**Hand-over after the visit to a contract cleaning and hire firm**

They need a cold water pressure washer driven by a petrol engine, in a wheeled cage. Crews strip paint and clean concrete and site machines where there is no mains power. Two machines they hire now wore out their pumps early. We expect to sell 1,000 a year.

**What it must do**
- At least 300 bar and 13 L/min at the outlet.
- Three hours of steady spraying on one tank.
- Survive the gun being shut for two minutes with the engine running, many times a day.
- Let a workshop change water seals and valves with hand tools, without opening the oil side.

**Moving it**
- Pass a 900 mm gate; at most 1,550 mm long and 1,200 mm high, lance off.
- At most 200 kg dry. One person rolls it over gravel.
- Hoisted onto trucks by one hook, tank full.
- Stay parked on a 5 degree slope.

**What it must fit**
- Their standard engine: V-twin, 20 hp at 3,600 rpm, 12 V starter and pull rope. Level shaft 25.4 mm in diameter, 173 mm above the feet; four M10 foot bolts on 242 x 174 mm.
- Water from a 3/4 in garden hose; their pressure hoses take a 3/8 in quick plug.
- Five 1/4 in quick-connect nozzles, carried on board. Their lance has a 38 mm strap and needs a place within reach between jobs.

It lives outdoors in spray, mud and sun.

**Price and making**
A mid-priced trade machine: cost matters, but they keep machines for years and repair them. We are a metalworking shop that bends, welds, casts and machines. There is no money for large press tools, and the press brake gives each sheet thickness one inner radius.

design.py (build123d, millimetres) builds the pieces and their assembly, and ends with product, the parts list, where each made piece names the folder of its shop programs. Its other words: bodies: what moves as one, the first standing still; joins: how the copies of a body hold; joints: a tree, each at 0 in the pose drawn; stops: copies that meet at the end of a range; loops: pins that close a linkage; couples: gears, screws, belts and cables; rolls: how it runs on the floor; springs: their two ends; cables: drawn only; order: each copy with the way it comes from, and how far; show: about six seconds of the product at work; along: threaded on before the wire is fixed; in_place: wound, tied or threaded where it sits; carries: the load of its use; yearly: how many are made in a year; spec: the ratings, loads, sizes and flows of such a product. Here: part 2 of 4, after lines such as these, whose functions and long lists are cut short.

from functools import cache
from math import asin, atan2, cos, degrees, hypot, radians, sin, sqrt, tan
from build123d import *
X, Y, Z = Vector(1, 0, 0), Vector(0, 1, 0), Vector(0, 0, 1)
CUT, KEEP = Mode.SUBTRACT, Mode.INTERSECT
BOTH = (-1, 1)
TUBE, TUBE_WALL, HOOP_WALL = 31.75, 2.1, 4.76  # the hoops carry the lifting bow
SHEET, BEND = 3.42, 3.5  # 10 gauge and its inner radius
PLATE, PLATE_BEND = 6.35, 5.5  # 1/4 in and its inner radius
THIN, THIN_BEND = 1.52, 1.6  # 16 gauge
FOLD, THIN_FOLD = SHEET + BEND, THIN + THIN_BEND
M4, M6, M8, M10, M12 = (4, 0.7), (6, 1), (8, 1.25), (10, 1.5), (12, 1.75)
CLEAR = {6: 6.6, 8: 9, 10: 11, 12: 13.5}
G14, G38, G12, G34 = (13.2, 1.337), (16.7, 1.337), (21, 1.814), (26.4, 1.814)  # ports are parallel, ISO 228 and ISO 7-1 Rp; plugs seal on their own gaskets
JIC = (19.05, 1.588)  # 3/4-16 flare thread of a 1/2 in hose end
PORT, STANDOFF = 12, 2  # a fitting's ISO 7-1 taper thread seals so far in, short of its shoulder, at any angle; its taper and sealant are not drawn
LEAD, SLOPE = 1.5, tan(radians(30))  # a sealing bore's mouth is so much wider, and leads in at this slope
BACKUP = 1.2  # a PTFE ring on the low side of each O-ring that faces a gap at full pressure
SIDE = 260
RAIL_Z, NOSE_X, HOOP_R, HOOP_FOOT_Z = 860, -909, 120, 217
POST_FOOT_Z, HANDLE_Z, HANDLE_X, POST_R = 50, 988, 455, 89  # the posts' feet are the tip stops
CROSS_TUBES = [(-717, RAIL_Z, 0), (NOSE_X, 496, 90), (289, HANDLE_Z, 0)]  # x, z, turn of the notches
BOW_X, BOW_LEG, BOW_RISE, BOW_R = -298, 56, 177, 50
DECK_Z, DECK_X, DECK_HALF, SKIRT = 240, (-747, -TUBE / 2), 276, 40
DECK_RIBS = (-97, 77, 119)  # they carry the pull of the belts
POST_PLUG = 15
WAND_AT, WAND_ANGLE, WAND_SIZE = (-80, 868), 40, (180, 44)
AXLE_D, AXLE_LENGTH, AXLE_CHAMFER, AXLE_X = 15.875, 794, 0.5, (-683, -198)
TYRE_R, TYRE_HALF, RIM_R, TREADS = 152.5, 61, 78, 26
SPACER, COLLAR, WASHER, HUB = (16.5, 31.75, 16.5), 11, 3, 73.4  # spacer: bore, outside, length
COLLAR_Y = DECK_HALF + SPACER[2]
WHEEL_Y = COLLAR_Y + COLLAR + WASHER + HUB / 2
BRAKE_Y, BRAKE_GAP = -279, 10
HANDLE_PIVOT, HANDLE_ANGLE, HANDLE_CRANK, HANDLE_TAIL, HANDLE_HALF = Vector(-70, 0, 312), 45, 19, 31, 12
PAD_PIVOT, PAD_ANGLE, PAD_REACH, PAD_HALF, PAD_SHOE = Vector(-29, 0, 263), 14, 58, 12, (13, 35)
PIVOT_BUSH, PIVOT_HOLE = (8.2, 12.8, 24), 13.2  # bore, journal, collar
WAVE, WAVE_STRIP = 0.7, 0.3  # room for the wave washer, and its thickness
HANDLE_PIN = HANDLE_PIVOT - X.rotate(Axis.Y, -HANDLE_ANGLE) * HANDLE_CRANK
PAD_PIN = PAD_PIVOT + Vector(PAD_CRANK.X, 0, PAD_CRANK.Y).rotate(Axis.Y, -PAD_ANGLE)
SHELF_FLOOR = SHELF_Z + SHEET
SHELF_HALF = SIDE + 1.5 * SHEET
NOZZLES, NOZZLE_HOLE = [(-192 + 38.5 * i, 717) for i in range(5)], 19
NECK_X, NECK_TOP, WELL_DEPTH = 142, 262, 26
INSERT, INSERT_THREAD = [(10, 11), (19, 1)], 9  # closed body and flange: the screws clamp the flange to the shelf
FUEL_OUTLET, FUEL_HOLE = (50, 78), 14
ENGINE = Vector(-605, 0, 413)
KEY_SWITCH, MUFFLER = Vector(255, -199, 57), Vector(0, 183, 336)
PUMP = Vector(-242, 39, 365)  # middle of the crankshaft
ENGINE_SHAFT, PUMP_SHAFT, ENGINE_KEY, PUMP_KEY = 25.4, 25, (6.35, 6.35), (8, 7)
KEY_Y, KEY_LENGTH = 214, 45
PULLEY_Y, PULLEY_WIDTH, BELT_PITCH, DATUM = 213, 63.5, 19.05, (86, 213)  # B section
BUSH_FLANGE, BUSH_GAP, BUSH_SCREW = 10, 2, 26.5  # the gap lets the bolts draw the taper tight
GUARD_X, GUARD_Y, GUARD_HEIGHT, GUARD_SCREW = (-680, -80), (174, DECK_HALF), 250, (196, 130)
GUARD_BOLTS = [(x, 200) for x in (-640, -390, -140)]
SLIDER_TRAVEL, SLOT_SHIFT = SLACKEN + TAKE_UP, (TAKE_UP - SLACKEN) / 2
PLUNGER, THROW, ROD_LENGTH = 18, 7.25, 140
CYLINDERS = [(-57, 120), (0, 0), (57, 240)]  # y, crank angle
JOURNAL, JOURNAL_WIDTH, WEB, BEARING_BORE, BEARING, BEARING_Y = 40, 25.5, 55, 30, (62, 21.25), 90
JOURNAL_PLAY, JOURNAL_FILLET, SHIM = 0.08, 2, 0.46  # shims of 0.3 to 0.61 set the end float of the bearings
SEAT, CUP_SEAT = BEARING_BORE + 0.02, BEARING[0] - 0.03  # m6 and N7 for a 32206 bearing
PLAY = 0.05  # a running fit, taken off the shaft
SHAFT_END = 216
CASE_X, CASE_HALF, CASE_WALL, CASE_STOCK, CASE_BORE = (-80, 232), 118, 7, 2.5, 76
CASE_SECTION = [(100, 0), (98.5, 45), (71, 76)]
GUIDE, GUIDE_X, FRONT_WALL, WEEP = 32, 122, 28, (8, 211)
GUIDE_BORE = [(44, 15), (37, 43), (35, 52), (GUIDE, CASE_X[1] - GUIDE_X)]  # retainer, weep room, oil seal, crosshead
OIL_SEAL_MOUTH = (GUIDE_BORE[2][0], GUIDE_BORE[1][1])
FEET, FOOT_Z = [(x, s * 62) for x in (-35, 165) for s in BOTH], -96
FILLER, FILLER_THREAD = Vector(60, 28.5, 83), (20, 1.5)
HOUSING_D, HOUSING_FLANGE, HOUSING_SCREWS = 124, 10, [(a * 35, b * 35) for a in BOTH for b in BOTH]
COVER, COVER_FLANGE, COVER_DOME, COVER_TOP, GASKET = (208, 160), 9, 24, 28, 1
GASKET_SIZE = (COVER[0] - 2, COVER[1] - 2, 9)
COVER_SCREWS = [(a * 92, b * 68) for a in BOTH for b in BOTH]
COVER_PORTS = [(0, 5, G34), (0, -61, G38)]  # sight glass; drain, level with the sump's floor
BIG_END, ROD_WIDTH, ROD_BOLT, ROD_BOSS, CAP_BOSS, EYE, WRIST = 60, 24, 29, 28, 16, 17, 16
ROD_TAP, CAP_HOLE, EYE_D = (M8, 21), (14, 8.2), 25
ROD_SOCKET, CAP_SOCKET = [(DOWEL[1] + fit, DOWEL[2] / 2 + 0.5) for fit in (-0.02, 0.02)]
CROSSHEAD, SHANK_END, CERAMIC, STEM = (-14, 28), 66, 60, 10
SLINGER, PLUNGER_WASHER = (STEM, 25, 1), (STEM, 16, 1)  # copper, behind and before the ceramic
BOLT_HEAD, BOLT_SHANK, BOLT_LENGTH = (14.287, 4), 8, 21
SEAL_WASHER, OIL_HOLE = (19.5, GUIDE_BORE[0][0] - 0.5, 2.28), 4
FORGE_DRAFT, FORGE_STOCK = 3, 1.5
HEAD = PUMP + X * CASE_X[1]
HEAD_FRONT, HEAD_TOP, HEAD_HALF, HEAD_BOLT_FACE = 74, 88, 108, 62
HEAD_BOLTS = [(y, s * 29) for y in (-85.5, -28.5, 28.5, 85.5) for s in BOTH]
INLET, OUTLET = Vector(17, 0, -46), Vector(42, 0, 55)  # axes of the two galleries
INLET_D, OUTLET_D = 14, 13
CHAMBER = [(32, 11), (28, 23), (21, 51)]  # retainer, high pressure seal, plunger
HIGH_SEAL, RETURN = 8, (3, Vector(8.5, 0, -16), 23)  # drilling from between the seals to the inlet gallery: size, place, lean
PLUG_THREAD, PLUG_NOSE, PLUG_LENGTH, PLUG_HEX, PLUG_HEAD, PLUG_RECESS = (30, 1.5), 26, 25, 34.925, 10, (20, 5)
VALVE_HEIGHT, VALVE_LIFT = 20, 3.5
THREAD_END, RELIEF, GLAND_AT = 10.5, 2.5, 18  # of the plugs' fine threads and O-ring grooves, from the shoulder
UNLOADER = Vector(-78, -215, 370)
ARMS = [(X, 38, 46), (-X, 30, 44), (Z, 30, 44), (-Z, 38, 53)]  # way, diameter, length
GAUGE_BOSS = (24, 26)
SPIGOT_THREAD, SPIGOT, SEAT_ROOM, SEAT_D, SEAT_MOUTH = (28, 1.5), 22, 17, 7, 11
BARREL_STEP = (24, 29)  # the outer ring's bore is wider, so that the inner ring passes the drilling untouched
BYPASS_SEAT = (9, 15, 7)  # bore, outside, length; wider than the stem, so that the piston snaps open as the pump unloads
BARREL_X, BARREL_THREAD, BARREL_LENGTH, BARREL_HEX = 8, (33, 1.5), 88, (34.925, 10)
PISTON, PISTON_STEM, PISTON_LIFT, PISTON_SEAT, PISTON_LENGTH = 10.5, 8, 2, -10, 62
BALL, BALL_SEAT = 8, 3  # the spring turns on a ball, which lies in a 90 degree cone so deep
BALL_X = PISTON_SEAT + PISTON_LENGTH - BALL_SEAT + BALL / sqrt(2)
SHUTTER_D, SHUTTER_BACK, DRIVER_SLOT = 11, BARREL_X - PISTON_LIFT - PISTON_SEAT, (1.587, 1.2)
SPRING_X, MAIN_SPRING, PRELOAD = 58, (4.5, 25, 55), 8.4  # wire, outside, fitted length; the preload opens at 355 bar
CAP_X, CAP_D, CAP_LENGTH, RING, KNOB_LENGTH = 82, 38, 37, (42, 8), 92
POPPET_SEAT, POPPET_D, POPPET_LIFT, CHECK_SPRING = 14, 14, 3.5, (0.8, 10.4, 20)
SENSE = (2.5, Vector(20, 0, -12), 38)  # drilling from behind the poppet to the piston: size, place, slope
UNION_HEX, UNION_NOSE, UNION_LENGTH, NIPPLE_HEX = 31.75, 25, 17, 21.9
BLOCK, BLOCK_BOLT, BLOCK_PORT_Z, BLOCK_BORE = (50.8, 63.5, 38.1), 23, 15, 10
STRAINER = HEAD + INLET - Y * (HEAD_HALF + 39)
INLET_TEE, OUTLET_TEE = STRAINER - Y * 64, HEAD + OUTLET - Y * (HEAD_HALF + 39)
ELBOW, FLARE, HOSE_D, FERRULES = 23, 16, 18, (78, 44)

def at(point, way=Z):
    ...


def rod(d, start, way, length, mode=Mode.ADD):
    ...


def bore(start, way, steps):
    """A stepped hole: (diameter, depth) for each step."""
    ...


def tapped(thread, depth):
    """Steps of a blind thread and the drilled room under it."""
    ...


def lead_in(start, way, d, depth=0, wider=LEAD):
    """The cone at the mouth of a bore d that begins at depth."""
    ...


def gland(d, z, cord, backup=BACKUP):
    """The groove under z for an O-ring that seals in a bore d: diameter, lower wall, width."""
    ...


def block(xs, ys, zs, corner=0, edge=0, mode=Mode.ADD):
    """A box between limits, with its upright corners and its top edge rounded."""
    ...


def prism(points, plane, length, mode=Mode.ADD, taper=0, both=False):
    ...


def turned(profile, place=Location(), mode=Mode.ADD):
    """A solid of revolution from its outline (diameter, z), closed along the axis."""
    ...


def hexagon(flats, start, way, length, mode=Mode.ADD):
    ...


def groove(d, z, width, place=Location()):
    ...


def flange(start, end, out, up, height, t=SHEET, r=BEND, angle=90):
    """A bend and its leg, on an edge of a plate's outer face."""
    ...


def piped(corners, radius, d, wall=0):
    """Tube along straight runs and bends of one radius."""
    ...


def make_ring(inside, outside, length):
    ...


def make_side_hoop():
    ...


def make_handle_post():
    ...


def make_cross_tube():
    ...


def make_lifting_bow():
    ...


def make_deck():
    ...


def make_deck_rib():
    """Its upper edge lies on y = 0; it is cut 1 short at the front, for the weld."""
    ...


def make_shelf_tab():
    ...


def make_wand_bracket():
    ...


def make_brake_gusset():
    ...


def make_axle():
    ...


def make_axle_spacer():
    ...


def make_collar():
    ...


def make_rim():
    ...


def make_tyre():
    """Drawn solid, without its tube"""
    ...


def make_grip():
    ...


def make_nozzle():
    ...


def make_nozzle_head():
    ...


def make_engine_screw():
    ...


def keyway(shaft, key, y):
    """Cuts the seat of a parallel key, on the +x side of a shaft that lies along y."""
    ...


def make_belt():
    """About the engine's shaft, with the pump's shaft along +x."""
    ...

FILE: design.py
def make_guard_back():
    """Its face lies on y = 0 and its foot on z = 0."""
    x0, x1, top = GUARD_X[0] + THIN + THIN_FOLD, GUARD_X[1] - THIN - THIN_FOLD, GUARD_HEIGHT - THIN_FOLD
    with BuildPart() as back:
        block((x0, x1), (0, THIN), (THIN_FOLD, top))
        flange((x0 + 4, 0, THIN_FOLD), (x1 - 4, 0, THIN_FOLD), -Z, Y, 40, THIN, THIN_BEND)
        for x, out in ((x0, -X), (x1, X)):
            flange((x, 0, 8), (x, 0, top - 2), out, Y, 40, THIN, THIN_BEND)
        with BuildSketch(Plane.XZ):
            with Locations((ENGINE.X, ENGINE.Z - DECK_Z)):
                Circle(20)
            with Locations((PUMP.X + SLOT_SHIFT, PUMP.Z - DECK_Z)):
                SlotCenterToCenter(SLIDER_TRAVEL, 40)
        extrude(amount=-THIN, mode=CUT)
        for x, y in GUARD_BOLTS:
            rod(CLEAR[6], (x, y - GUARD_Y[0], 0), Z, THIN, CUT)
        rod(8.7, (GUARD_X[0], GUARD_SCREW[0] - GUARD_Y[0], GUARD_SCREW[1]), X, GUARD_X[1] - GUARD_X[0], CUT)
    return back.part

def make_belt_guard():
    """Its face lies on y = 0 and its lower edge near z = 0."""
    x0, x1, top, depth = GUARD_X[0] + THIN_FOLD, GUARD_X[1] - THIN_FOLD, GUARD_HEIGHT - THIN_FOLD, GUARD_Y[1] - GUARD_Y[0]
    with BuildPart() as guard:
        block((x0, x1), (-THIN, 0), (2, top))
        for x, out in ((x0, -X), (x1, X)):
            flange((x, 0, 2), (x, 0, top - 2), out, -Y, depth, THIN, THIN_BEND)
            rod(4, (x, 0, top), -Y, THIN, CUT)
        flange((x0 + 2, 0, top), (x1 - 2, 0, top), Z, -Y, depth, THIN, THIN_BEND)
        rod(CLEAR[6], (GUARD_X[0], GUARD_SCREW[0] - GUARD_Y[1], GUARD_SCREW[1]), X, GUARD_X[1] - GUARD_X[0], CUT)
    return guard.part


# ---------------------------------------------------------------- pump
def case_section(inset):
    quarter = [(y - inset, z - inset * z / CASE_SECTION[-1][1]) for y, z in CASE_SECTION]
    half = [(y, -z) for y, z in quarter[:0:-1]] + quarter
    return half + [(-y, z) for y, z in half[::-1]]


@cache
def crankcase_outside():
    """The casting's outer shape with its machining stock; it parts on z = 0."""
    x0, x1, half = CASE_X[0] - CASE_STOCK - 1, CASE_X[1] + CASE_STOCK + 1, CASE_HALF + CASE_STOCK + 1
    with BuildPart() as case:
        prism(case_section(0), Plane.YZ.offset(x0), x1 - x0)
        fillet(case.edges().filter_by(Axis.X).filter_by(lambda e: abs(e.center().Z) > 1), 12)
        prism([(x0 - 5, -106), (x0 + 20, -106), (x0 + 20, 106), (x0 - 5, 106)], Plane.XY, COVER[1] / 2, taper=1.5, both=True)
        rod(HOUSING_D, (0, -half, 0), Y, 2 * half)
        prism([(50, -116), (200, -99), (200, 99), (50, 116)], Plane.XY, 4, taper=5, both=True)
        for s in BOTH:
            fin = extrude(Pos(0, s * 80, 42) * Face.make_rect(5.5, 35), 32, Z, taper=1.5, mode=Mode.PRIVATE)
            fin = fin.fillet(20, [fin.edges().group_by(Axis.Z)[-1].sort_by(Axis.Y)[-(s > 0)]])
            with Locations(*[(70 + 12 * i, 0) for i in range(10)]):
                add(fin)
        for x, y in FEET:
            turned([(30, FOOT_Z - CASE_STOCK), (33, -60)], Pos(x, y))
        turned([(40, 70), (37, FILLER.Z + CASE_STOCK)], Pos(FILLER.X, FILLER.Y))
        prism([(x0, -half), (x1, -half), (x1, half), (x0, half)], Plane.XY, 110, KEEP, 1, True)
    return case.part


@cache
def crankcase_core(prints=25):
    """The room inside the casting, with the prints that carry its core."""
    x0, x1 = CASE_X[0] - prints, CASE_X[1] - FRONT_WALL
    with BuildPart() as core:
        prism(case_section(CASE_WALL), Plane.YZ.offset(x0), x1 - x0)
        fillet(core.edges().filter_by(Axis.X).filter_by(lambda e: abs(e.center().Z) > 1), 6)
        fillet(core.faces().sort_by(Axis.X)[-1].edges(), 4)
        for y, _ in CYLINDERS:
            rod(46, (GUIDE_X, y, 0), X, x1 - GUIDE_X, CUT)
            rod(GUIDE - 2 * CASE_STOCK, (GUIDE_X, y, 0), X, CASE_X[1] + prints - GUIDE_X)
        rod(CASE_BORE - 2 * CASE_STOCK, (0, -CASE_HALF - prints, 0), Y, 2 * (CASE_HALF + prints))
    return core.part


CASE_TAPS = {"head": (M10, 21), "housing": (M8, 17), "cover": (M6, 20), "foot": (M10, 19)}


def make_crankcase():
    x0, x1 = CASE_X
    with BuildPart() as case:
        add(crankcase_outside())
        add(crankcase_core(), mode=CUT)
        block(CASE_X, (-CASE_HALF, CASE_HALF), (FOOT_Z, FILLER.Z), mode=KEEP)
        rod(CASE_BORE, (0, -CASE_HALF, 0), Y, 2 * CASE_HALF, CUT)
        for s in BOTH:
            lead_in(Y * s * CASE_HALF, -Y * s, CASE_BORE)
        for y, _ in CYLINDERS:
            bore((x1, y, 0), -X, GUIDE_BORE)
            lead_in((x1, y, 0), -X, *OIL_SEAL_MOUTH)
            rod(WEEP[0], (WEEP[1], y, FOOT_Z), Z, -FOOT_Z, CUT)
        for y, z in HEAD_BOLTS:
            bore((x1, y, z), -X, tapped(*CASE_TAPS["head"]))
        for x, z in HOUSING_SCREWS:
            for s in BOTH:
                bore((x, s * CASE_HALF, z), -Y * s, tapped(*CASE_TAPS["housing"]))
        for y, z in COVER_SCREWS:
            bore((x0, y, z), X, tapped(*CASE_TAPS["cover"]))
        for x, y in FEET:
            bore((x, y, FOOT_Z), Z, tapped(*CASE_TAPS["foot"]))
        rod(FILLER_THREAD[0], FILLER, -Z, 20, CUT)
    return case.part


@cache
def cover_casting():
    w, h = COVER
    with BuildPart() as cover:
        with BuildSketch(Plane.XY.offset(-CASE_STOCK)):
            RectangleRounded(w, h, 10)
        extrude(amount=COVER_FLANGE + CASE_STOCK, taper=2)
        with BuildSketch():
            RectangleRounded(w - 36, h - 30, 32)
        extrude(amount=COVER_DOME, taper=8)
        flange_top, dome_top = (cover.faces().filter_by(Plane.XY).filter_by_position(Axis.Z, z, z)[0] for z in (COVER_FLANGE, COVER_DOME))
        fillet(flange_top.inner_wires()[0].edges() + dome_top.edges(), 2.2)
        for x, y, (d, _) in COVER_PORTS:
            turned([(d + 14, COVER_FLANGE - 1), (d + 12, COVER_TOP + CASE_STOCK)], Pos(x, y))
            fillet([e for e in cover.edges(Select.NEW) if e.center().Z > COVER_FLANGE - 0.5], 2)
    return cover.part


@cache
def cover_core():
    with BuildPart() as core:
        with BuildSketch(Plane.XY.offset(-CASE_STOCK)):
            RectangleRounded(COVER[0] - 52, COVER[1] - 46, 24)
        extrude(amount=COVER_DOME + CASE_STOCK - 8, taper=8)
        fillet(core.edges().group_by(Axis.Z)[-1], 3)
        extrude(core.faces().sort_by(Axis.Z)[0], 15, taper=5)  # its print
    return core.part


def cover_port(size):
    thread, (core, _) = tapped(size, PORT + 4)
    return [thread, (core, COVER_TOP + 1)]


def make_rear_cover():
    with BuildPart() as cover:
        add(cover_casting())
        add(cover_core(), mode=CUT)
        block((-150, 150), (-150, 150), (0, COVER_TOP), mode=KEEP)
        for x, y in COVER_SCREWS:
            rod(CLEAR[6], (x, y, 0), Z, COVER_DOME, CUT)
        for x, y, size in COVER_PORTS:
            bore((x, y, COVER_TOP), -Z, cover_port(size))
    return cover.part


def make_cover_gasket():
    with BuildPart() as gasket:
        with BuildSketch():
            RectangleRounded(*GASKET_SIZE)
            Polygon(*case_section(CASE_WALL), align=None, mode=CUT)
            with Locations(*COVER_SCREWS):
                Circle(CLEAR[6] / 2, mode=CUT)
        extrude(amount=GASKET)
    return gasket.part


SPIGOT_END = BEARING_Y - CASE_HALF - SHIM
HOUSING_OUTSIDE = [(CASE_BORE - 2, SPIGOT_END), (CASE_BORE - PLAY, SPIGOT_END + 2), (CASE_BORE - PLAY, 0), (HOUSING_D, 0), (HOUSING_D, HOUSING_FLANGE - 1), (HOUSING_D - 2, HOUSING_FLANGE)]
HOUSING_BORE = [(CUP_SEAT, BEARING[1]), (54, BEARING[1] + 4)]
HOUSING_GLAND, SHAFT_SEAL, HOUSING_DISH, SHAFT_HOLE = (CASE_BORE - 4.2, -7.5, 3.5), (47, 7), (66, 3), 40


def make_bearing_housing(is_open):
    with BuildPart() as housing:
        turned(HOUSING_OUTSIDE)
        groove(*HOUSING_GLAND)
        bore((0, 0, SPIGOT_END), Z, HOUSING_BORE)
        bore((0, 0, HOUSING_FLANGE), -Z, [SHAFT_SEAL, (SHAFT_HOLE, 20)] if is_open else [HOUSING_DISH])
        for x, y in HOUSING_SCREWS:
            rod(CLEAR[8], (x, y, 0), Z, HOUSING_FLANGE, CUT)
    return housing.part


def make_bearing_shim():
    with BuildPart() as shim:
        add(make_ring(CASE_BORE + 0.6, HOUSING_D, SHIM))
        with Locations(*HOUSING_SCREWS):
            Hole(CLEAR[8] / 2)
    return shim.part


def throw(angle):
    return (X * THROW).rotate(Axis.Y, -angle)


SHAFT_OUTSIDE = [(SEAT - 2, -BEARING_Y - BEARING[1]), (SEAT, 1 - BEARING_Y - BEARING[1]), (SEAT, -BEARING_Y), (38, -BEARING_Y), (38, -82), (WEB, -82),
                 (WEB, 82), (38, 82), (38, BEARING_Y), (SEAT, BEARING_Y), (SEAT, 130), (PUMP_SHAFT, 135), (PUMP_SHAFT, SHAFT_END - 1), (PUMP_SHAFT - 2, SHAFT_END)]


def make_crankshaft():
    room = make_ring(JOURNAL - JOURNAL_PLAY, 2 * JOURNAL, JOURNAL_WIDTH)  # round a crank pin
    room = room.fillet(JOURNAL_FILLET, room.edges().filter_by(GeomType.CIRCLE).sort_by(SortBy.RADIUS)[:2])
    with BuildPart() as shaft:
        turned(SHAFT_OUTSIDE, at((0, 0, 0), Y))
        for y, angle in CYLINDERS:
            add(at(throw(angle) + Y * (y - JOURNAL_WIDTH / 2), Y) * room, mode=CUT)
        keyway(PUMP_SHAFT, PUMP_KEY, KEY_Y - PUMP.Y)
    return shaft.part


def big_end(boss):
    """Half of a cast big end, on the +x side of its joint face; its chamfers clear the crank pin's fillets."""
    with BuildSketch() as outline:
        Circle(BIG_END / 2)
        RectangleRounded(2 * boss, 2 * ROD_BOLT + 18, 4)
        Circle(JOURNAL / 2 - FORGE_STOCK - 0.5, mode=CUT)
        split(bisect_by=Plane.YZ.offset(-FORGE_STOCK - 0.5))
    extrude(outline.sketch, ROD_WIDTH / 2, both=True, taper=FORGE_DRAFT)
    for s in BOTH:
        turned([(JOURNAL + 2 * JOURNAL_FILLET, s * ROD_WIDTH / 2), (JOURNAL - 6, s * (ROD_WIDTH / 2 - JOURNAL_FILLET - 3))], mode=CUT)


@cache
def rod_casting():
    with BuildPart() as casting:
        big_end(ROD_BOSS)
        prism([(24, -17), (ROD_LENGTH, -9), (ROD_LENGTH, 9), (24, 17)], Plane.XY, 6, taper=FORGE_DRAFT, both=True)
        root = casting.edges().filter_by_position(Axis.X, ROD_BOSS - 1, BIG_END / 2 + 1)
        fillet(root.filter_by(lambda e: abs(e.center().Y) < 18 and abs(e.center().Z) < 6.1 and e.bounding_box().size.Z < 7), 1.6)
        turned([(EYE_D - 0.9, -EYE / 2), (EYE_D, 0), (EYE_D - 0.9, EYE / 2)], Pos(ROD_LENGTH, 0))
    return casting.part


@cache
def cap_casting():
    with BuildPart() as casting:
        big_end(CAP_BOSS + FORGE_STOCK)
    return casting.part


def make_connecting_rod():
    with BuildPart() as part:
        add(rod_casting())
        split(bisect_by=Plane.YZ)
        Hole(JOURNAL / 2)
        with Locations((ROD_LENGTH, 0)):
            Hole(WRIST / 2 + 0.015)
        rod(OIL_HOLE, (ROD_LENGTH, 0, 0), Y, WRIST, CUT)
        for s in BOTH:
            bore((0, s * ROD_BOLT, 0), X, [ROD_SOCKET, *tapped(*ROD_TAP)])
    return part.part


def make_rod_cap():
    with BuildPart() as cap:
        add(cap_casting())
        split(bisect_by=Plane.YZ)
        Hole(JOURNAL / 2)
        rod(OIL_HOLE, (0, 0, 0), X, BIG_END, CUT)
        for s in BOTH:
            bore((40, s * ROD_BOLT, 0), -X, [(CAP_HOLE[0], 40 - CAP_BOSS), (CAP_HOLE[1], 40)])
            bore((0, s * ROD_BOLT, 0), X, [CAP_SOCKET])
    return cap.part


CERAMIC_END = SHANK_END + SLINGER[2] + CERAMIC
BOLT_SEAT = CERAMIC_END + PLUNGER_WASHER[2]
STEM_END = BOLT_SEAT - BOLT_SHANK - 1
PLUNGER_ROD_OUTSIDE = [(GUIDE - 2, CROSSHEAD[0]), (GUIDE - PLAY, CROSSHEAD[0] + 1), (GUIDE - PLAY, CROSSHEAD[1] - 1), (GUIDE - 2, CROSSHEAD[1]), (PLUNGER, CROSSHEAD[1]),
                       (PLUNGER, SHANK_END - 1.5), (PLUNGER - 1, SHANK_END), (STEM - PLAY, SHANK_END), (STEM - PLAY, STEM_END)]
FORK, STEM_TAP = (EYE + 1, EYE_D / 2 + 1.5), (M6, 15)  # fork: width, and how far it runs past the pin
WRIST_HOLE, VENT_R = WRIST - 0.03, 12.5


def make_plunger_rod():
    with BuildPart() as part:
        turned(PLUNGER_ROD_OUTSIDE)
        block((-GUIDE, GUIDE), (-FORK[0] / 2, FORK[0] / 2), (CROSSHEAD[0], FORK[1]), mode=CUT)
        rod(WRIST_HOLE, (0, -GUIDE, 0), Y, 2 * GUIDE, CUT)
        for s in BOTH:  # they vent the room ahead of the crosshead
            rod(OIL_HOLE, (s * VENT_R, 0, 0), Z, CROSSHEAD[1], CUT)
        bore((0, 0, STEM_END), -Z, tapped(*STEM_TAP))
    return part.part


def make_plunger():
    with BuildPart() as plunger:  # its nose leads into the water seals
        turned([(PLUNGER, 0), (PLUNGER, CERAMIC - 2), (PLUNGER - 1.8, CERAMIC)])
        Hole(STEM / 2)
        lead_in(Z * CERAMIC, -Z, STEM, wider=1)
    return plunger.part


BOLT_OUTSIDE = [(M6[0] - 1.4, -BOLT_LENGTH), (M6[0], 0.7 - BOLT_LENGTH), (M6[0], -BOLT_SHANK), (STEM - 0.8, -BOLT_SHANK), (STEM - PLAY, 0.6 - BOLT_SHANK), (STEM - PLAY, 0)]
BOLT_RELIEF, BOLT_GLAND = (4.7, -BOLT_SHANK - 2, 2), gland(STEM, -2.5, 1.5)

def make_plunger_bolt():
    with BuildPart() as bolt:  # its O-ring seals the ceramic's bore
        turned(BOLT_OUTSIDE)
        for size in (BOLT_RELIEF, BOLT_GLAND):
            groove(*size)
        hexagon(BOLT_HEAD[0], (0, 0, 0), Z, BOLT_HEAD[1])
    return bolt.part


RETAINER_BACK, RETAINER_FRONT = SEAL_WASHER[2] - GUIDE_BORE[0][1], CHAMBER[1][1] - HIGH_SEAL
RETAINER_OUTSIDE = [(d - PLAY, z) for d, ends in ((GUIDE_BORE[0][0], (RETAINER_BACK, 0)), (CHAMBER[0][0], (0, 6)), (CHAMBER[1][0], (6, RETAINER_FRONT))) for z in ends]

RETAINER_BORE = [(26, 6), (PLUNGER + 2, CHAMBER[0][1] - RETAINER_BACK), (PLUNGER + 0.5, RETAINER_FRONT - RETAINER_BACK)]
RETAINER_GLAND, RETAINER_LEAD = gland(CHAMBER[0][0], 4.5, 1.5, 0), 1
RETURN_WAY = -Z.rotate(Axis.Y, -RETURN[2])


def make_seal_retainer():
    with BuildPart() as retainer:  # inlet water stands round its nose, and reaches both seals through the cross hole
        turned(RETAINER_OUTSIDE)
        groove(*RETAINER_GLAND)
        bore(Z * RETAINER_BACK, Z, RETAINER_BORE)
        lead_in(Z * RETAINER_BACK, Z, RETAINER_BORE[0][0], wider=RETAINER_LEAD)
        rod(RETURN[0], (-PLUNGER, 0, RETURN[1].X), X, 2 * PLUNGER, CUT)
    return retainer.part


def make_seal_washer():
    return make_ring(*SEAL_WASHER)


@cache
def manifold_forging():
    """Drawn toward +x from a flat die behind its back face."""
    back, lean = Plane.YZ.offset(-FORGE_STOCK), tan(radians(FORGE_DRAFT))

    def pad(ys, zs, height, corner, draft=FORGE_DRAFT):
        with BuildSketch(back) as base:
            with Locations((sum(ys) / 2, sum(zs) / 2)):
                RectangleRounded(ys[1] - ys[0], zs[1] - zs[0], corner)
        return extrude(base.sketch, height + FORGE_STOCK, X, taper=draft, mode=Mode.PRIVATE)

    def ridge(centre, r, way, limits):
        """A round boss across the pull, carried back to the flange."""
        with BuildSketch(Plane(centre, x_dir=X, z_dir=way)) as section:
            with BuildLine():
                foot = centre.X + FORGE_STOCK
                ThreePointArc((r * lean, -r), (r, 0), (r * lean, r))
                Polyline((r * lean, r), (-foot, r + foot * lean), (-foot, -r - foot * lean), (r * lean, -r))
            make_face()
        add(extrude(section.sketch, 130, both=True, mode=Mode.PRIVATE) & pad(*limits, 80, 5, 2))

    with BuildPart() as forging:
        add(pad((-100, 100), (-74, 72), 26, 10))
        add(pad((-88, 88), (-60, 62), 44, 10))
        add(pad((-97, 97), (27, 57), 48, 5))
        for y, _ in CYLINDERS:
            ridge(Vector(OUTLET.X, y, 0), 24, Z, ((-130, 130), (14, HEAD_TOP + 3.5)))
            ridge(Vector(OUTLET.X, y, 0), 20, Z, ((-130, 130), (INLET.Z, 30)))
            turned([(56.5, -FORGE_STOCK), (48, HEAD_FRONT + FORGE_STOCK)], at((0, y, INLET.Z), X))
        for y, z in HEAD_BOLTS:
            turned([(27, -FORGE_STOCK), (20, HEAD_BOLT_FACE + FORGE_STOCK)], at((0, y, z), X))
        for axis, r in ((OUTLET, 14), (INLET, 17)):
            ridge(axis, r, Y, ((-HEAD_HALF - 3.5, HEAD_HALF + 3.5), (-100, 100)))
    return forging.part


VALVE_POCKET = tapped(PLUG_THREAD, 12) + [(PLUG_NOSE, PLUG_LENGTH + VALVE_HEIGHT)]
VALVE_SEATS = [(HEAD + Vector(HEAD_FRONT, y, INLET.Z), X) for y, _ in CYLINDERS] + [(HEAD + Vector(OUTLET.X, y, HEAD_TOP), Z) for y, _ in CYLINDERS]
GALLERIES = [(INLET, G12, INLET_D), (OUTLET, G38, OUTLET_D)]  # G1/2 inlet and G3/8 outlet, each at both ends
PLUG_MOUTH, CHAMBER_MOUTHS = (PLUG_NOSE, VALVE_POCKET[1][1]), [(CHAMBER[0][0], 0), (CHAMBER[1][0], CHAMBER[0][1])]
SPOT_FACE, RISER = 22, HEAD_TOP - INLET.Z - 10


def make_manifold():
    with BuildPart() as manifold:
        add(manifold_forging())
        block((0, HEAD_FRONT), (-HEAD_HALF, HEAD_HALF), (-100, HEAD_TOP), mode=KEEP)
        for y, _ in CYLINDERS:
            bore((0, y, 0), X, CHAMBER)
            bore((HEAD_FRONT, y, INLET.Z), -X, VALVE_POCKET + [(OUTLET_D, HEAD_FRONT - INLET.X)])
            bore((OUTLET.X, y, HEAD_TOP), -Z, VALVE_POCKET + [(OUTLET_D, RISER)])
            for mouth in CHAMBER_MOUTHS:
                lead_in((0, y, 0), X, *mouth)
            rod(RETURN[0], RETURN[1] + Y * y - RETURN_WAY * 2, RETURN_WAY, 31, CUT)
        for mouth, way in VALVE_SEATS:
            lead_in(mouth - HEAD, -way, *PLUG_MOUTH)
        for y, z in HEAD_BOLTS:
            bore((HEAD_FRONT, y, z), -X, [(SPOT_FACE, HEAD_FRONT - HEAD_BOLT_FACE), (CLEAR[10], HEAD_FRONT)])
        for axis, size, d in GALLERIES:
            rod(d, axis - Y * HEAD_HALF, Y, 2 * HEAD_HALF, CUT)
            for s in BOTH:
                bore(axis + Y * s * HEAD_HALF, -Y * s, tapped(size, PORT + 1))
    return manifold.part


def screwed_end(thread, nose, length):
    """Outline of a threaded end with a sealing nose, from its tip up to its shoulder at z = 0."""
    return [(nose - 1.2, -length), (nose - PLAY, 1 - length), (nose - PLAY, -THREAD_END), (thread[0] - 2, -THREAD_END), (thread[0], 1 - THREAD_END), (thread[0], 0)]


def relief(thread, z):
    return (thread[0] - 2.2, z, RELIEF)


PLUG_OUTSIDE = screwed_end(PLUG_THREAD, PLUG_NOSE, PLUG_LENGTH)
PLUG_GROOVES = [relief(PLUG_THREAD, -RELIEF), gland(PLUG_NOSE, -GLAND_AT, 2)]


def make_valve_plug():
    with BuildPart() as plug:
        turned(PLUG_OUTSIDE)
        for size in PLUG_GROOVES:
            groove(*size)
        hexagon(PLUG_HEX, (0, 0, 0), Z, PLUG_HEAD)
        bore((0, 0, PLUG_HEAD), -Z, [PLUG_RECESS])
    return plug.part


def make_valve_cage():
    with BuildPart() as cage:  # seat and cage; its spring and seat ring are left undrawn
        turned([(PLUG_NOSE, 0), (PLUG_NOSE, 5), (19, 5), (19, VALVE_HEIGHT)])
        rod(11, (0, 0, 0), Z, 5, CUT)
        rod(15, (0, 0, 5), Z, 2 + VALVE_LIFT, CUT)
        for turn in (0, 90):
            with Locations(Rot(Z=turn)):
                block((-12, 12), (-4.5, 4.5), (5, VALVE_HEIGHT - 3), mode=CUT)
    return cage.part


def make_valve_disc():
    with BuildPart() as disc:
        rod(14.8, (0, 0, 5), Z, 2)
    return disc.part


def make_dipstick():
    with BuildPart() as stick:
        turned([(4, -120), (4, -12), (FILLER_THREAD[0], -12), (FILLER_THREAD[0], 0), (32, 0), (32, 20), (26, 24)])
    return stick.part


# ---------------------------------------------------------------- unloader
SPIGOT_POCKET = tapped(SPIGOT_THREAD, 12)
UNLOADER_BORES = [
    SPIGOT_POCKET + [BARREL_STEP, (SPIGOT, ARMS[0][2] - BARREL_X + 0.5), (SEAT_ROOM, ARMS[0][2] - PISTON_SEAT), (BYPASS_SEAT[1], ARMS[0][2] - PISTON_SEAT + BYPASS_SEAT[2])],
    tapped(G38, PORT + 2) + [(BYPASS_SEAT[0] + 2, ARMS[1][2] + PISTON_SEAT - 2)],  # a drift reaches the back of the seat
    tapped(G38, PORT + 2) + [(9, ARMS[2][2])],
    SPIGOT_POCKET + [(SPIGOT, ARMS[3][2] - POPPET_SEAT), (SEAT_D, ARMS[3][2])],
]
UNLOADER_MOUTHS = [
    [(BARREL_STEP[0], SPIGOT_POCKET[1][1]), (SPIGOT, BARREL_STEP[1]), (BYPASS_SEAT[1], ARMS[0][2] - PISTON_SEAT)], [], [],
    [(SPIGOT, SPIGOT_POCKET[1][1]), (SEAT_D, ARMS[3][2] - POPPET_SEAT, SEAT_MOUTH - SEAT_D)],  # the last is the poppet's seat
]
GAUGE_BORE = tapped(G14, 10) + [(5, GAUGE_BOSS[1])]
SENSE_WAY = -X.rotate(Axis.Y, -SENSE[2])


@cache
def unloader_forging():
    """It parts on y = 0."""
    (_, _, right), (_, _, left), (_, _, top), (_, _, bottom) = ARMS
    more = FORGE_STOCK + 1
    with BuildPart() as forging:
        Sphere(20)
        for way, d, length in ARMS:
            rod(d, (0, 0, 0), way, length + more)
        turned([(GAUGE_BOSS[0] + 3, 0), (GAUGE_BOSS[0], GAUGE_BOSS[1] + FORGE_STOCK)], at((0, 0, 0), -Y))
        prism([(-left - more, -bottom - more), (right + more, -bottom - more), (right + more, top + more), (-left - more, top + more)], Plane.XZ, 30, KEEP, FORGE_DRAFT, True)
    return forging.part


def make_unloader_body():
    with BuildPart() as body:
        add(unloader_forging())
        block((-ARMS[1][2], ARMS[0][2]), (-GAUGE_BOSS[1], 30), (-ARMS[3][2], ARMS[2][2]), mode=KEEP)
        for (way, _, length), steps, mouths in zip(ARMS, UNLOADER_BORES, UNLOADER_MOUTHS):
            bore(way * length, -way, steps)
            for mouth in mouths:
                lead_in(way * length, -way, *mouth)
        bore((0, -GAUGE_BOSS[1], 0), Y, GAUGE_BORE)
        rod(SENSE[0], SENSE[1] - SENSE_WAY * 4, SENSE_WAY, 19, CUT)
    return body.part


BARREL_NOSE = ARMS[0][2] - BARREL_X
BARREL_END, BARREL_PORT = BARREL_LENGTH - BARREL_NOSE, SENSE[1].X - ARMS[0][2]
BARREL_NECK = -BARREL_PORT - 1.5
BARREL_OUTSIDE = screwed_end(SPIGOT_THREAD, SPIGOT, BARREL_NOSE)[:2] + [(SPIGOT - PLAY, -BARREL_NECK)] + screwed_end(SPIGOT_THREAD, BARREL_STEP[0], BARREL_NECK)
BARREL_TOP = [(BARREL_THREAD[0], BARREL_HEX[1]), (BARREL_THREAD[0], BARREL_END - 1), (BARREL_THREAD[0] - 2, BARREL_END)]
BARREL_GLANDS = [gland(SPIGOT, -BARREL_STEP[1] - 2.5, 2), gland(BARREL_STEP[0], -GLAND_AT, 2)]
BARREL_GROOVES = [relief(SPIGOT_THREAD, -RELIEF), *BARREL_GLANDS]
BARREL_BORE = [(26, BARREL_END - 6), (PISTON, BARREL_LENGTH - 9), (PISTON_STEM, BARREL_LENGTH)]


def make_piston_housing():
    with BuildPart() as housing:
        turned(BARREL_OUTSIDE)
        turned(BARREL_TOP)
        for size in BARREL_GROOVES + [relief(BARREL_THREAD, BARREL_HEX[1])]:
            groove(*size)
        hexagon(BARREL_HEX[0], (0, 0, 0), Z, BARREL_HEX[1])
        bore((0, 0, BARREL_END), -Z, BARREL_BORE)
        for (_, depth), (d, _) in zip(BARREL_BORE, BARREL_BORE[1:]):
            lead_in(Z * BARREL_END, -Z, d, depth)
        rod(SENSE[0], (0, 0, BARREL_PORT), X, SPIGOT, CUT)
    return housing.part


def driver_slot(z, way):
    width, depth = DRIVER_SLOT
    block((-10, 10), (-width / 2, width / 2), sorted((z, z + way * depth)), mode=CUT)


SEAT_OUTSIDE = [(BYPASS_SEAT[1] - 0.6, -BYPASS_SEAT[2]), (BYPASS_SEAT[1] + 0.03, 0.8 - BYPASS_SEAT[2]), (BYPASS_SEAT[1] + 0.03, 0)]
SEAT_GLAND = gland(BYPASS_SEAT[1], -2.5, 1.5, 0)  # a press fit leaves no gap to back up


def make_bypass_seat():
    with BuildPart() as seat:
        turned(SEAT_OUTSIDE)
        groove(*SEAT_GLAND)
        Hole(BYPASS_SEAT[0] / 2)
    return seat.part


SHUTTER_OUTSIDE = [(BYPASS_SEAT[0] - 3, -1.5), (SHUTTER_D, (SHUTTER_D - BYPASS_SEAT[0]) / 2), (SHUTTER_D, SHUTTER_BACK)]
SHUTTER_TAP, STUD, STUD_RELIEF = (M6, 11), 9, (4.6, SHUTTER_BACK - 2, 2)


def make_shutter():
    with BuildPart() as shutter:
        turned(SHUTTER_OUTSIDE)
        bore((0, 0, SHUTTER_BACK), -Z, tapped(*SHUTTER_TAP))
        driver_slot(SHUTTER_OUTSIDE[0][1], 1)
    return shutter.part


PISTON_OUTSIDE = [(M6[0] - 1.4, SHUTTER_BACK - STUD), (M6[0], SHUTTER_BACK - STUD + 0.7), (M6[0], SHUTTER_BACK), (PISTON_STEM - PLAY, SHUTTER_BACK),
                  (PISTON_STEM - PLAY, 30), (PISTON - PLAY, 31.5), (PISTON - PLAY, PISTON_LENGTH)]
PISTON_GLANDS = [gland(PISTON_STEM, 22.7, 1.5), gland(PISTON, 38.2, 1.5)]


def make_unloader_piston():
    with BuildPart() as piston:
        turned(PISTON_OUTSIDE)
        for size in (STUD_RELIEF, *PISTON_GLANDS):
            groove(*size)
        add(Solid.make_cone(0, BALL_SEAT, BALL_SEAT, Plane.XY.offset(PISTON_LENGTH - BALL_SEAT)), mode=CUT)
        driver_slot(PISTON_LENGTH, -1)
    return piston.part


GUIDE_OUTSIDE = [(24, -4), (24, 0), (15, 0), (15, MAIN_SPRING[2] - 10)]
GUIDE_SOCKET = (BALL + 0.2, BALL_X + BALL / 2 - SPRING_X + 4)


def make_spring_guide():
    with BuildPart() as guide:
        turned(GUIDE_OUTSIDE)
        bore((0, 0, -4), Z, [GUIDE_SOCKET])
    return guide.part


def make_spring(wire, outside, length):
    return make_ring(outside - 2 * wire, outside, length)


CAP_OUTSIDE = [(CAP_D, 0), (CAP_D, CAP_LENGTH - 1.5), (CAP_D - 3, CAP_LENGTH)]
CAP_BORE = tapped(BARREL_THREAD, 18) + [(26, SPRING_X + MAIN_SPRING[2] - CAP_X)]


def make_spring_cap():
    with BuildPart() as cap:
        turned(CAP_OUTSIDE)
        bore((0, 0, 0), Z, CAP_BORE)
    return cap.part


def make_lock_ring():
    with BuildPart() as ring:
        add(make_ring(BARREL_THREAD[0], *RING))
        rod(M4[0], (0, 0, RING[1] / 2), X, RING[0], CUT)
    return ring.part


KNOB_ROOM = [(CAP_D - 0.1, 0), (CAP_D - 0.1, CAP_LENGTH - 2), (CAP_D - 1.6, CAP_LENGTH - 2), (32.5, KNOB_LENGTH - 4.5), (30, KNOB_LENGTH - 3)]


def make_unloader_knob():
    with BuildPart() as knob:
        turned([(44.5, 0), (43, CAP_LENGTH), (38, KNOB_LENGTH - 3), (33, KNOB_LENGTH)])
        with PolarLocations(0, 12):
            with BuildSketch(Plane.XY, mode=Mode.PRIVATE) as rib:
                with Locations((20.5, 0)):
                    RectangleRounded(9, 5, 2.2)
            add(extrude(rib.sketch, KNOB_LENGTH - 8, taper=0.9, mode=Mode.PRIVATE) & Solid.make_cone(25, 21.5, KNOB_LENGTH - 8))
        turned(KNOB_ROOM, mode=CUT)
    return knob.part


POPPET_GLAND = (6.2, 0, 2.2)  # its O-ring meets the seat first; the cone behind it then takes the load and shuts the gap
POPPET_CONE = [(SEAT_MOUTH - 2 * z * SLOPE, z) for z in (POPPET_GLAND[2], 4)]
POPPET_OUTSIDE = [(POPPET_D - 0.1, -28), (POPPET_D - 0.1, -13), (10, -12), (10, 0), (POPPET_CONE[0][0], 0), *POPPET_CONE]
POPPET_BORE, POPPET_PORT = [(11, 10), (7, 24)], (6, -8)


def make_check_poppet():
    with BuildPart() as poppet:
        turned(POPPET_OUTSIDE)
        groove(*POPPET_GLAND)
        bore((0, 0, -28), Z, POPPET_BORE)
        rod(POPPET_PORT[0], (-10, 0, POPPET_PORT[1]), X, 20, CUT)
    return poppet.part


UNION_OUTSIDE = screwed_end(SPIGOT_THREAD, SPIGOT, UNION_NOSE)
UNION_GROOVES = [relief(SPIGOT_THREAD, -RELIEF), gland(SPIGOT, -GLAND_AT, 2)]
UNION_BORE = [(POPPET_D, 14 + POPPET_LIFT), (11, 4 + CHECK_SPRING[2]), (8, UNION_NOSE + UNION_LENGTH)]


def make_outlet_union():
    with BuildPart() as union:
        turned(UNION_OUTSIDE)
        for size in UNION_GROOVES:
            groove(*size)
        hexagon(UNION_HEX, (0, 0, 0), Z, UNION_LENGTH)
        bore((0, 0, -UNION_NOSE), Z, UNION_BORE)
        bore((0, 0, UNION_LENGTH), -Z, tapped(G38, PORT + 1))
    return union.part


def make_outlet_block():
    w, l, h = BLOCK
    with BuildPart() as part:  # two G3/8 ports
        Box(w, l, h, align=(Align.CENTER, Align.CENTER, Align.MIN))
        bore((0, 0, h), -Z, tapped(G38, PORT + 2) + [(BLOCK_BORE, h - BLOCK_PORT_Z)])
        bore((w / 2, 0, BLOCK_PORT_Z), -X, tapped(G38, PORT + 2) + [(BLOCK_BORE, w / 2 + BLOCK_BORE)])
        for s in BOTH:
            rod(CLEAR[8], (0, s * BLOCK_BOLT, 0), Z, h, CUT)
    return part.part


# ---------------------------------------------------------------- fittings: a male thread points to -z from the port's face
def make_fitting(thread, flats, length, top=(), passage=(), gap=STANDOFF):
    """A pipe thread, a hexagon from gap to length and a turned top; passage: its bore, from the top down."""
    with BuildPart() as fitting:
        rod(thread[0], (0, 0, gap), -Z, PORT + gap)
        hexagon(flats, (0, 0, gap), Z, length - gap)
        z = length
        for d, step in top:
            rod(d, (0, 0, z), Z, step)
            z += step
        bore((0, 0, z), -Z, passage)
    return fitting.part


def make_gauge_plug():
    with BuildPart() as plug:
        turned([(G14[0], -8), (G14[0], 0), (18, 0), (18, 3)])
        hexagon(6, (0, 0, 3), -Z, 6, CUT)
    return plug.part


def make_inlet_swivel():
    with BuildPart() as swivel:  # 3/4-11.5 garden hose thread
        turned([(G12[0], -PORT), (G12[0], STANDOFF), (26, STANDOFF), (26, 14)])
        hexagon(35, (0, 0, 14), Z, 20)
        bore((0, 0, 34), -Z, [(27, 13), (14, 50)])
    return swivel.part


def make_quick_plug():
    with BuildPart() as plug:  # 3/8 in quick coupling
        hexagon(22, (0, 0, 0), Z, 18)
        turned([(17, 18), (17, 24), (12, 26), (12, 29), (16.8, 31), (16.8, 45), (14, 47)])
        bore((0, 0, 0), Z, [(G38[0], PORT + 2), (9, 47)])
    return plug.part


def make_elbow():
    with BuildPart() as elbow:
        block((-12, 12), (-12, 12), (-12, 12), 5)
        rod(20, (0, 0, 0), -X, ELBOW - STANDOFF)
        rod(G38[0], (0, 0, 0), -X, ELBOW + PORT)
        rod(JIC[0], (0, 0, 0), Z, FLARE + 14)
        rod(10, (5, 0, 0), -X, 50, CUT)
        rod(10, (0, 0, 0), Z, 50, CUT)
    return elbow.part


def make_outlet_tee():
    with BuildPart() as tee:
        block((-14, 14), (-20, 20), (-14, 14), 0, 3)
        rod(22, (0, 20, 0), Y, 19 - STANDOFF)
        rod(G38[0], (0, 20, 0), Y, 19 + PORT)
        rod(24, (0, 0, 0), -X, 22)
        bore((0, -20, 0), Y, [(G38[0], PORT + 1), (10, 80)])
        bore((-22, 0, 0), X, [(G38[0], PORT + 1), (8, 22)])
    return tee.part


def make_inlet_tee():
    with BuildPart() as tee:
        block((-32, 32), (-14, 14), (-14, 14), 0, 2)
        rod(24, (0, 0, 0), Y, 35 - STANDOFF)
        rod(G12[0], (0, 0, 0), Y, 35 + PORT)
        bore((32, 0, 0), -X, [(G12[0], PORT + 1), (13, 64)])
        bore((-32, 0, 0), X, [(G38[0], PORT + 1)])
        rod(13, (0, 0, 0), Y, 50, CUT)
    return tee.part


def make_strainer():
    with BuildPart() as strainer:  # its screen is left undrawn
        rod(34, (0, -29, 0), Y, 58)
        turned([(8, -40), (8, -24), (24, -24), (42, -14), (42, 20), (54, 22), (54, 44), (50, 46), (48, 62), (44, 65)], at((0, 0, 0), X))
        for i in range(8):
            with Locations(Rot(X=45 * i + 22.5)):
                block((24, 58), (-2, 2), (20, 29))
        for s in BOTH:
            bore((0, s * 29, 0), -Y * s, [(G12[0], PORT + 1), (14, 29)])
        bore((-40, 0, 0), X, [(5, 40)])
        rod(26, (-6, 0, 0), X, 64, CUT)
    return strainer.part


def make_hose_end(length):
    with BuildPart() as end:
        hexagon(24, (0, 0, 0), Z, 19)
        turned([(17, 19), (17, 23), (23, 25), (23, length - 2), (21, length)])
        if length > 60:
            hexagon(20, (0, 0, 19), Z, 12)
            with PolarLocations(12, 8):
                block((-1.2, 2), (-1.2, 1.2), (36, length - 5), mode=CUT)
        bore((0, 0, 0), Z, [(JIC[0], 14), (10, length)])
        rod(HOSE_D, (0, 0, length), -Z, 16, CUT)
    return end.part


def make_hose(a, b, way, reach, d, inside):
    """An arch from a to b; its crown lies at reach along way."""
    crowns = [p + way * (reach - p.dot(way)) for p in (a, b)]
    return piped([a, *crowns, b], (crowns[1] - crowns[0]).length / 2 - 0.5, d, (d - inside) / 2)

def make_looped_hose(ends, ferrule, knee, loop, radius, inside):
    """It rises from both ferrules toward the height knee, and runs round the corners of loop."""
    a, b = [[p + Z * (ferrule - 16), Vector(p.X, p.Y, knee)] for p in ends]
    return piped([*a, *loop, *b[::-1]], radius, HOSE_D, (HOSE_D - inside) / 2)


# ---------------------------------------------------------------- standard parts
def make_bolt(d, length):
    flats, head = {6: (10, 4), 8: (13, 5.3), 10: (16, 6.4), 12: (18, 7.5)}[d]
    with BuildPart() as bolt:
        rod(d, (0, 0, 0), -Z, length)
        hexagon(flats, (0, 0, 0), Z, head)
    return bolt.part


def make_screw(d, length, button=False):
    with BuildPart() as screw:
        top = 0.55 * d if button else d
        head = [(1.75 * d, 0), (1.6 * d, 0.22 * d), (0.75 * d, top)] if button else [({6: 10, 8: 13, 10: 16}[d], z) for z in (0, d)]
        turned([(d, -length), (d, 0), *head])
        hexagon(0.6 * d if button else 0.8 * d, (0, 0, top), -Z, 0.5 * top, CUT)
    return screw.part

def make_set_screw(d, length):
    with BuildPart() as screw:
        turned([(d - 1.2, -length), (d, 0.6 - length), (d, 0)])
        hexagon(d / 2, (0, 0, 0), -Z, 0.4 * length, CUT)
    return screw.part


def make_locknut(d):
    flats, body, top = {6: (10, 5.2, 7), 8: (13, 6.8, 9.2), 10: (16, 8.4, 11.4)}[d]
    with BuildPart() as nut:
        hexagon(flats, (0, 0, 0), Z, body)
        turned([(0.94 * flats, body), (0.8 * flats, top)])
        Hole(d / 2)
    return nut.part


def make_weld_nut():
    with BuildPart() as nut:
        block((-7, 7), (-7, 7), (0, 6.5), 2)
        Hole(M8[0] / 2)
    return nut.part


def make_clinch_nut():
    with BuildPart() as nut:
        turned([(8.7, -0.9), (8.7, 0), (11, 0), (11, 4)])
        Hole(3)
    return nut.part


def make_insert():
    with BuildPart() as insert:
        for d, length in INSERT:
            rod(d, (0, 0, 0), -Z, length)
        rod(M6[0], (0, 0, 0), -Z, INSERT_THREAD, CUT)
    return insert.part


def make_pin(d, length):
    with BuildPart() as pin:
        turned([(0.8 * d, 0), (d, d / 10), (d, length - d / 10), (0.8 * d, length)])
    return pin.part


def make_o_ring(inside, cord):
    with BuildPart() as ring:
        Torus((inside + cord) / 2, cord / 2)
    return ring.part


def make_backup_ring(inside, outside):
    with BuildPart() as ring:
        add(make_ring(inside, outside, BACKUP))
        with Locations(Pos(Z=BACKUP / 2) * Rot(X=60)):  # the scarf cut
            block((0, outside), (-0.05, 0.05), (-3, 3), mode=CUT)
    return ring.part


def make_wave_washer():
    """Three waves, drawn 0.2 into the lever that they press."""
    swing = (WAVE + 0.2 - WAVE_STRIP) / 2
    rims = [Edge.make_spline([(X * d / 2).rotate(Axis.Z, a) + Z * swing * (1 + cos(radians(3 * a))) for a in range(0, 360, 15)], periodic=True) for d in (13, PIVOT_BUSH[2])]
    with BuildPart() as washer:
        extrude(Face.make_surface_from_curves(*rims), WAVE_STRIP, Z)
    return washer.part


def make_ball():
    with BuildPart() as ball:
        Sphere(BALL / 2)
    return ball.part


# ---------------------------------------------------------------- places
def ring_in(size, backed=0):
    """An O-ring's place in its groove; backed: 1 or -1, the end at which a back-up ring lies."""
    _, z, width = size
    return Pos(Z=z + (width - backed * BACKUP) / 2)


def backup_in(size, d, backed):
    """The back-up ring at that end of the groove, in a bore d."""
    root, z, width = size
    return Pos(Z=z + (width - BACKUP) * (backed > 0)) * make_backup_ring(root, d - PLAY)


def side(point, y, angle=0):
    """A flat piece in a side plane: its x rises by angle and its z points to the viewer."""
    return Plane((point[0], y, point[-1]), x_dir=X.rotate(Axis.Y, -angle), z_dir=-Y).location


def wrist(y, angle):
    pin = throw(angle)
    return PUMP + Vector(pin.X + sqrt(ROD_LENGTH**2 - pin.Z**2), y, 0)


WRISTS = [wrist(y, angle) for y, angle in CYLINDERS]
BIG_ENDS = [PUMP + Y * y + throw(angle) for y, angle in CYLINDERS]
ROD_WAYS = [(w - b).normalized() for w, b in zip(WRISTS, BIG_ENDS)]
ROD_PLACES = [Plane(b, x_dir=way, z_dir=-Y).location for b, way in zip(BIG_ENDS, ROD_WAYS)]
WHEELS = [(Vector(x, 0, TYRE_R), Y * s) for x in AXLE_X for s in BOTH]
COLLARS = [Plane(hub + out * y, x_dir=X, z_dir=out).location for y in (COLLAR_Y, WHEEL_Y + HUB / 2 + WASHER) for hub, out in WHEELS]
BRAKE_PIVOTS, BRAKE_PINS = [HANDLE_PIVOT, PAD_PIVOT], [HANDLE_PIN, PAD_PIN]
LEVER_Y = BRAKE_Y - PLATE
LINK_Y = LEVER_Y - 1.6  # on a washer; its locknuts are left 0.2 slack
COVER_PLACE = Plane(PUMP + X * (CASE_X[0] - GASKET), x_dir=-Y, z_dir=-X).location
HOUSINGS = [Plane(PUMP + Y * s * (CASE_HALF + SHIM), x_dir=X, z_dir=Y * s).location for s in BOTH]
VALVES = [at(mouth - way * (PLUG_LENGTH + VALVE_HEIGHT), way) for mouth, way in VALVE_SEATS]
PLUGS, RETAINERS = [at(mouth, way) for mouth, way in VALVE_SEATS], [at(HEAD + Y * y, X) for y, _ in CYLINDERS]
PLUNGER_BOLTS = [at(p + X * BOLT_SEAT, X) for p in WRISTS]
BARREL, UNION = at(UNLOADER + X * ARMS[0][2], X), at(UNLOADER - Z * ARMS[3][2], -Z)
PISTON_AT, POPPET_AT = at(UNLOADER + X * PISTON_SEAT, X), Pos(UNLOADER - Z * POPPET_SEAT)
RING_AT = Plane(UNLOADER + X * (CAP_X - RING[1]), x_dir=Z, z_dir=X).location
BLOCK_AT = Vector(UNLOADER.X, UNLOADER.Y, DECK_Z)
BLOCK_OUT = BLOCK_AT + Vector(BLOCK[0] / 2, 0, BLOCK_PORT_Z)
CHECK_SEAT = UNLOADER - Z * (POPPET_SEAT + 18 + CHECK_SPRING[2])
HUBS = [(Vector(p.X, PULLEY_Y + PULLEY_WIDTH / 2 + BUSH_GAP, p.Z), d) for p, d in ((ENGINE, ENGINE_SHAFT), (PUMP, PUMP_SHAFT))]
UNDER_DECK = DECK_Z - SHEET
GUARD_ENDS = [(Vector(x, GUARD_SCREW[0], DECK_Z + GUARD_SCREW[1]), X * s) for x, s in zip(GUARD_X, BOTH)]
NOZZLE_PLACES = [side(p, -SHELF_HALF) for p in NOZZLES]
NOZZLE_COLOURS = ["Black", "Red", "Yellow", "Green", "White"]
FILLER_AT = Vector(NECK_X, 0, SHELF_FLOOR + NECK_TOP)
FUEL_TAP = Vector(*FUEL_OUTLET, SHELF_FLOOR)
BLEED_ENDS = [OUTLET_TEE - X * 66, STRAINER - X * 26]

if __name__ == "__main__":
    hoop, post, cross, tab, axle, spacer = make_side_hoop(), make_handle_post(), make_cross_tube(), make_shelf_tab(), make_axle(), make_axle_spacer()
    rim, tyre, collar, grip, belt = make_rim(), make_tyre(), make_collar(), make_grip(), make_belt()
    con_rod, rod_cap, plunger_rod, retainer, plug = make_connecting_rod(), make_rod_cap(), make_plunger_rod(), make_seal_retainer(), make_valve_plug()
    cage, disc, elbow, nozzle, head, engine_screw = make_valve_cage(), make_valve_disc(), make_elbow(), make_nozzle(), make_nozzle_head(), make_engine_screw()
    nut6, nut8, nut10, washer6, washer8 = make_locknut(6), make_locknut(8), make_locknut(10), make_ring(6.4, 12, 1.6), make_ring(8.4, 16, 1.6)
    nipple = make_fitting(G38, 22, NIPPLE_HEX - STANDOFF, [(G38[0], STANDOFF + PORT)], [(10, 50)])
    on_engine, on_muffler, on_pump = Pos(ENGINE), Pos(ENGINE + MUFFLER), Pos(PUMP)
    assembly = Compound(children=[
        Pos(Z=DECK_Z) * make_deck(),  # Deck
        *[side((0, UNDER_DECK), y + PLATE / 2) * make_deck_rib() for y in DECK_RIBS],  # Deck rib
        *[Pos(Y=s * SIDE) * hoop for s in BOTH],  # Side hoop
        *[Pos(Y=s * SIDE) * post for s in BOTH],  # Handle post
        *[Pos(0, s * SIDE, POST_FOOT_Z) * make_pin(TUBE - 2 * TUBE_WALL + 1, POST_PLUG) for s in BOTH],  # Post plug
        *[Pos(x, 0, z) * Rot(Y=turn) * cross for x, z, turn in CROSS_TUBES],  # Cross tube
        Pos(BOW_X, 0, RAIL_Z) * make_lifting_bow(),  # Lifting bow
        *[side((0, RAIL_Z), s * SIDE + SHEET / 2) * tab for s in BOTH],  # Shelf tab
        side(WAND_AT, -SIDE - TUBE / 2, WAND_ANGLE) * make_wand_bracket(),  # Wand bracket
        side((0, 0), BRAKE_Y + BRAKE_GAP + PLATE) * make_brake_gusset(),  # Brake gusset
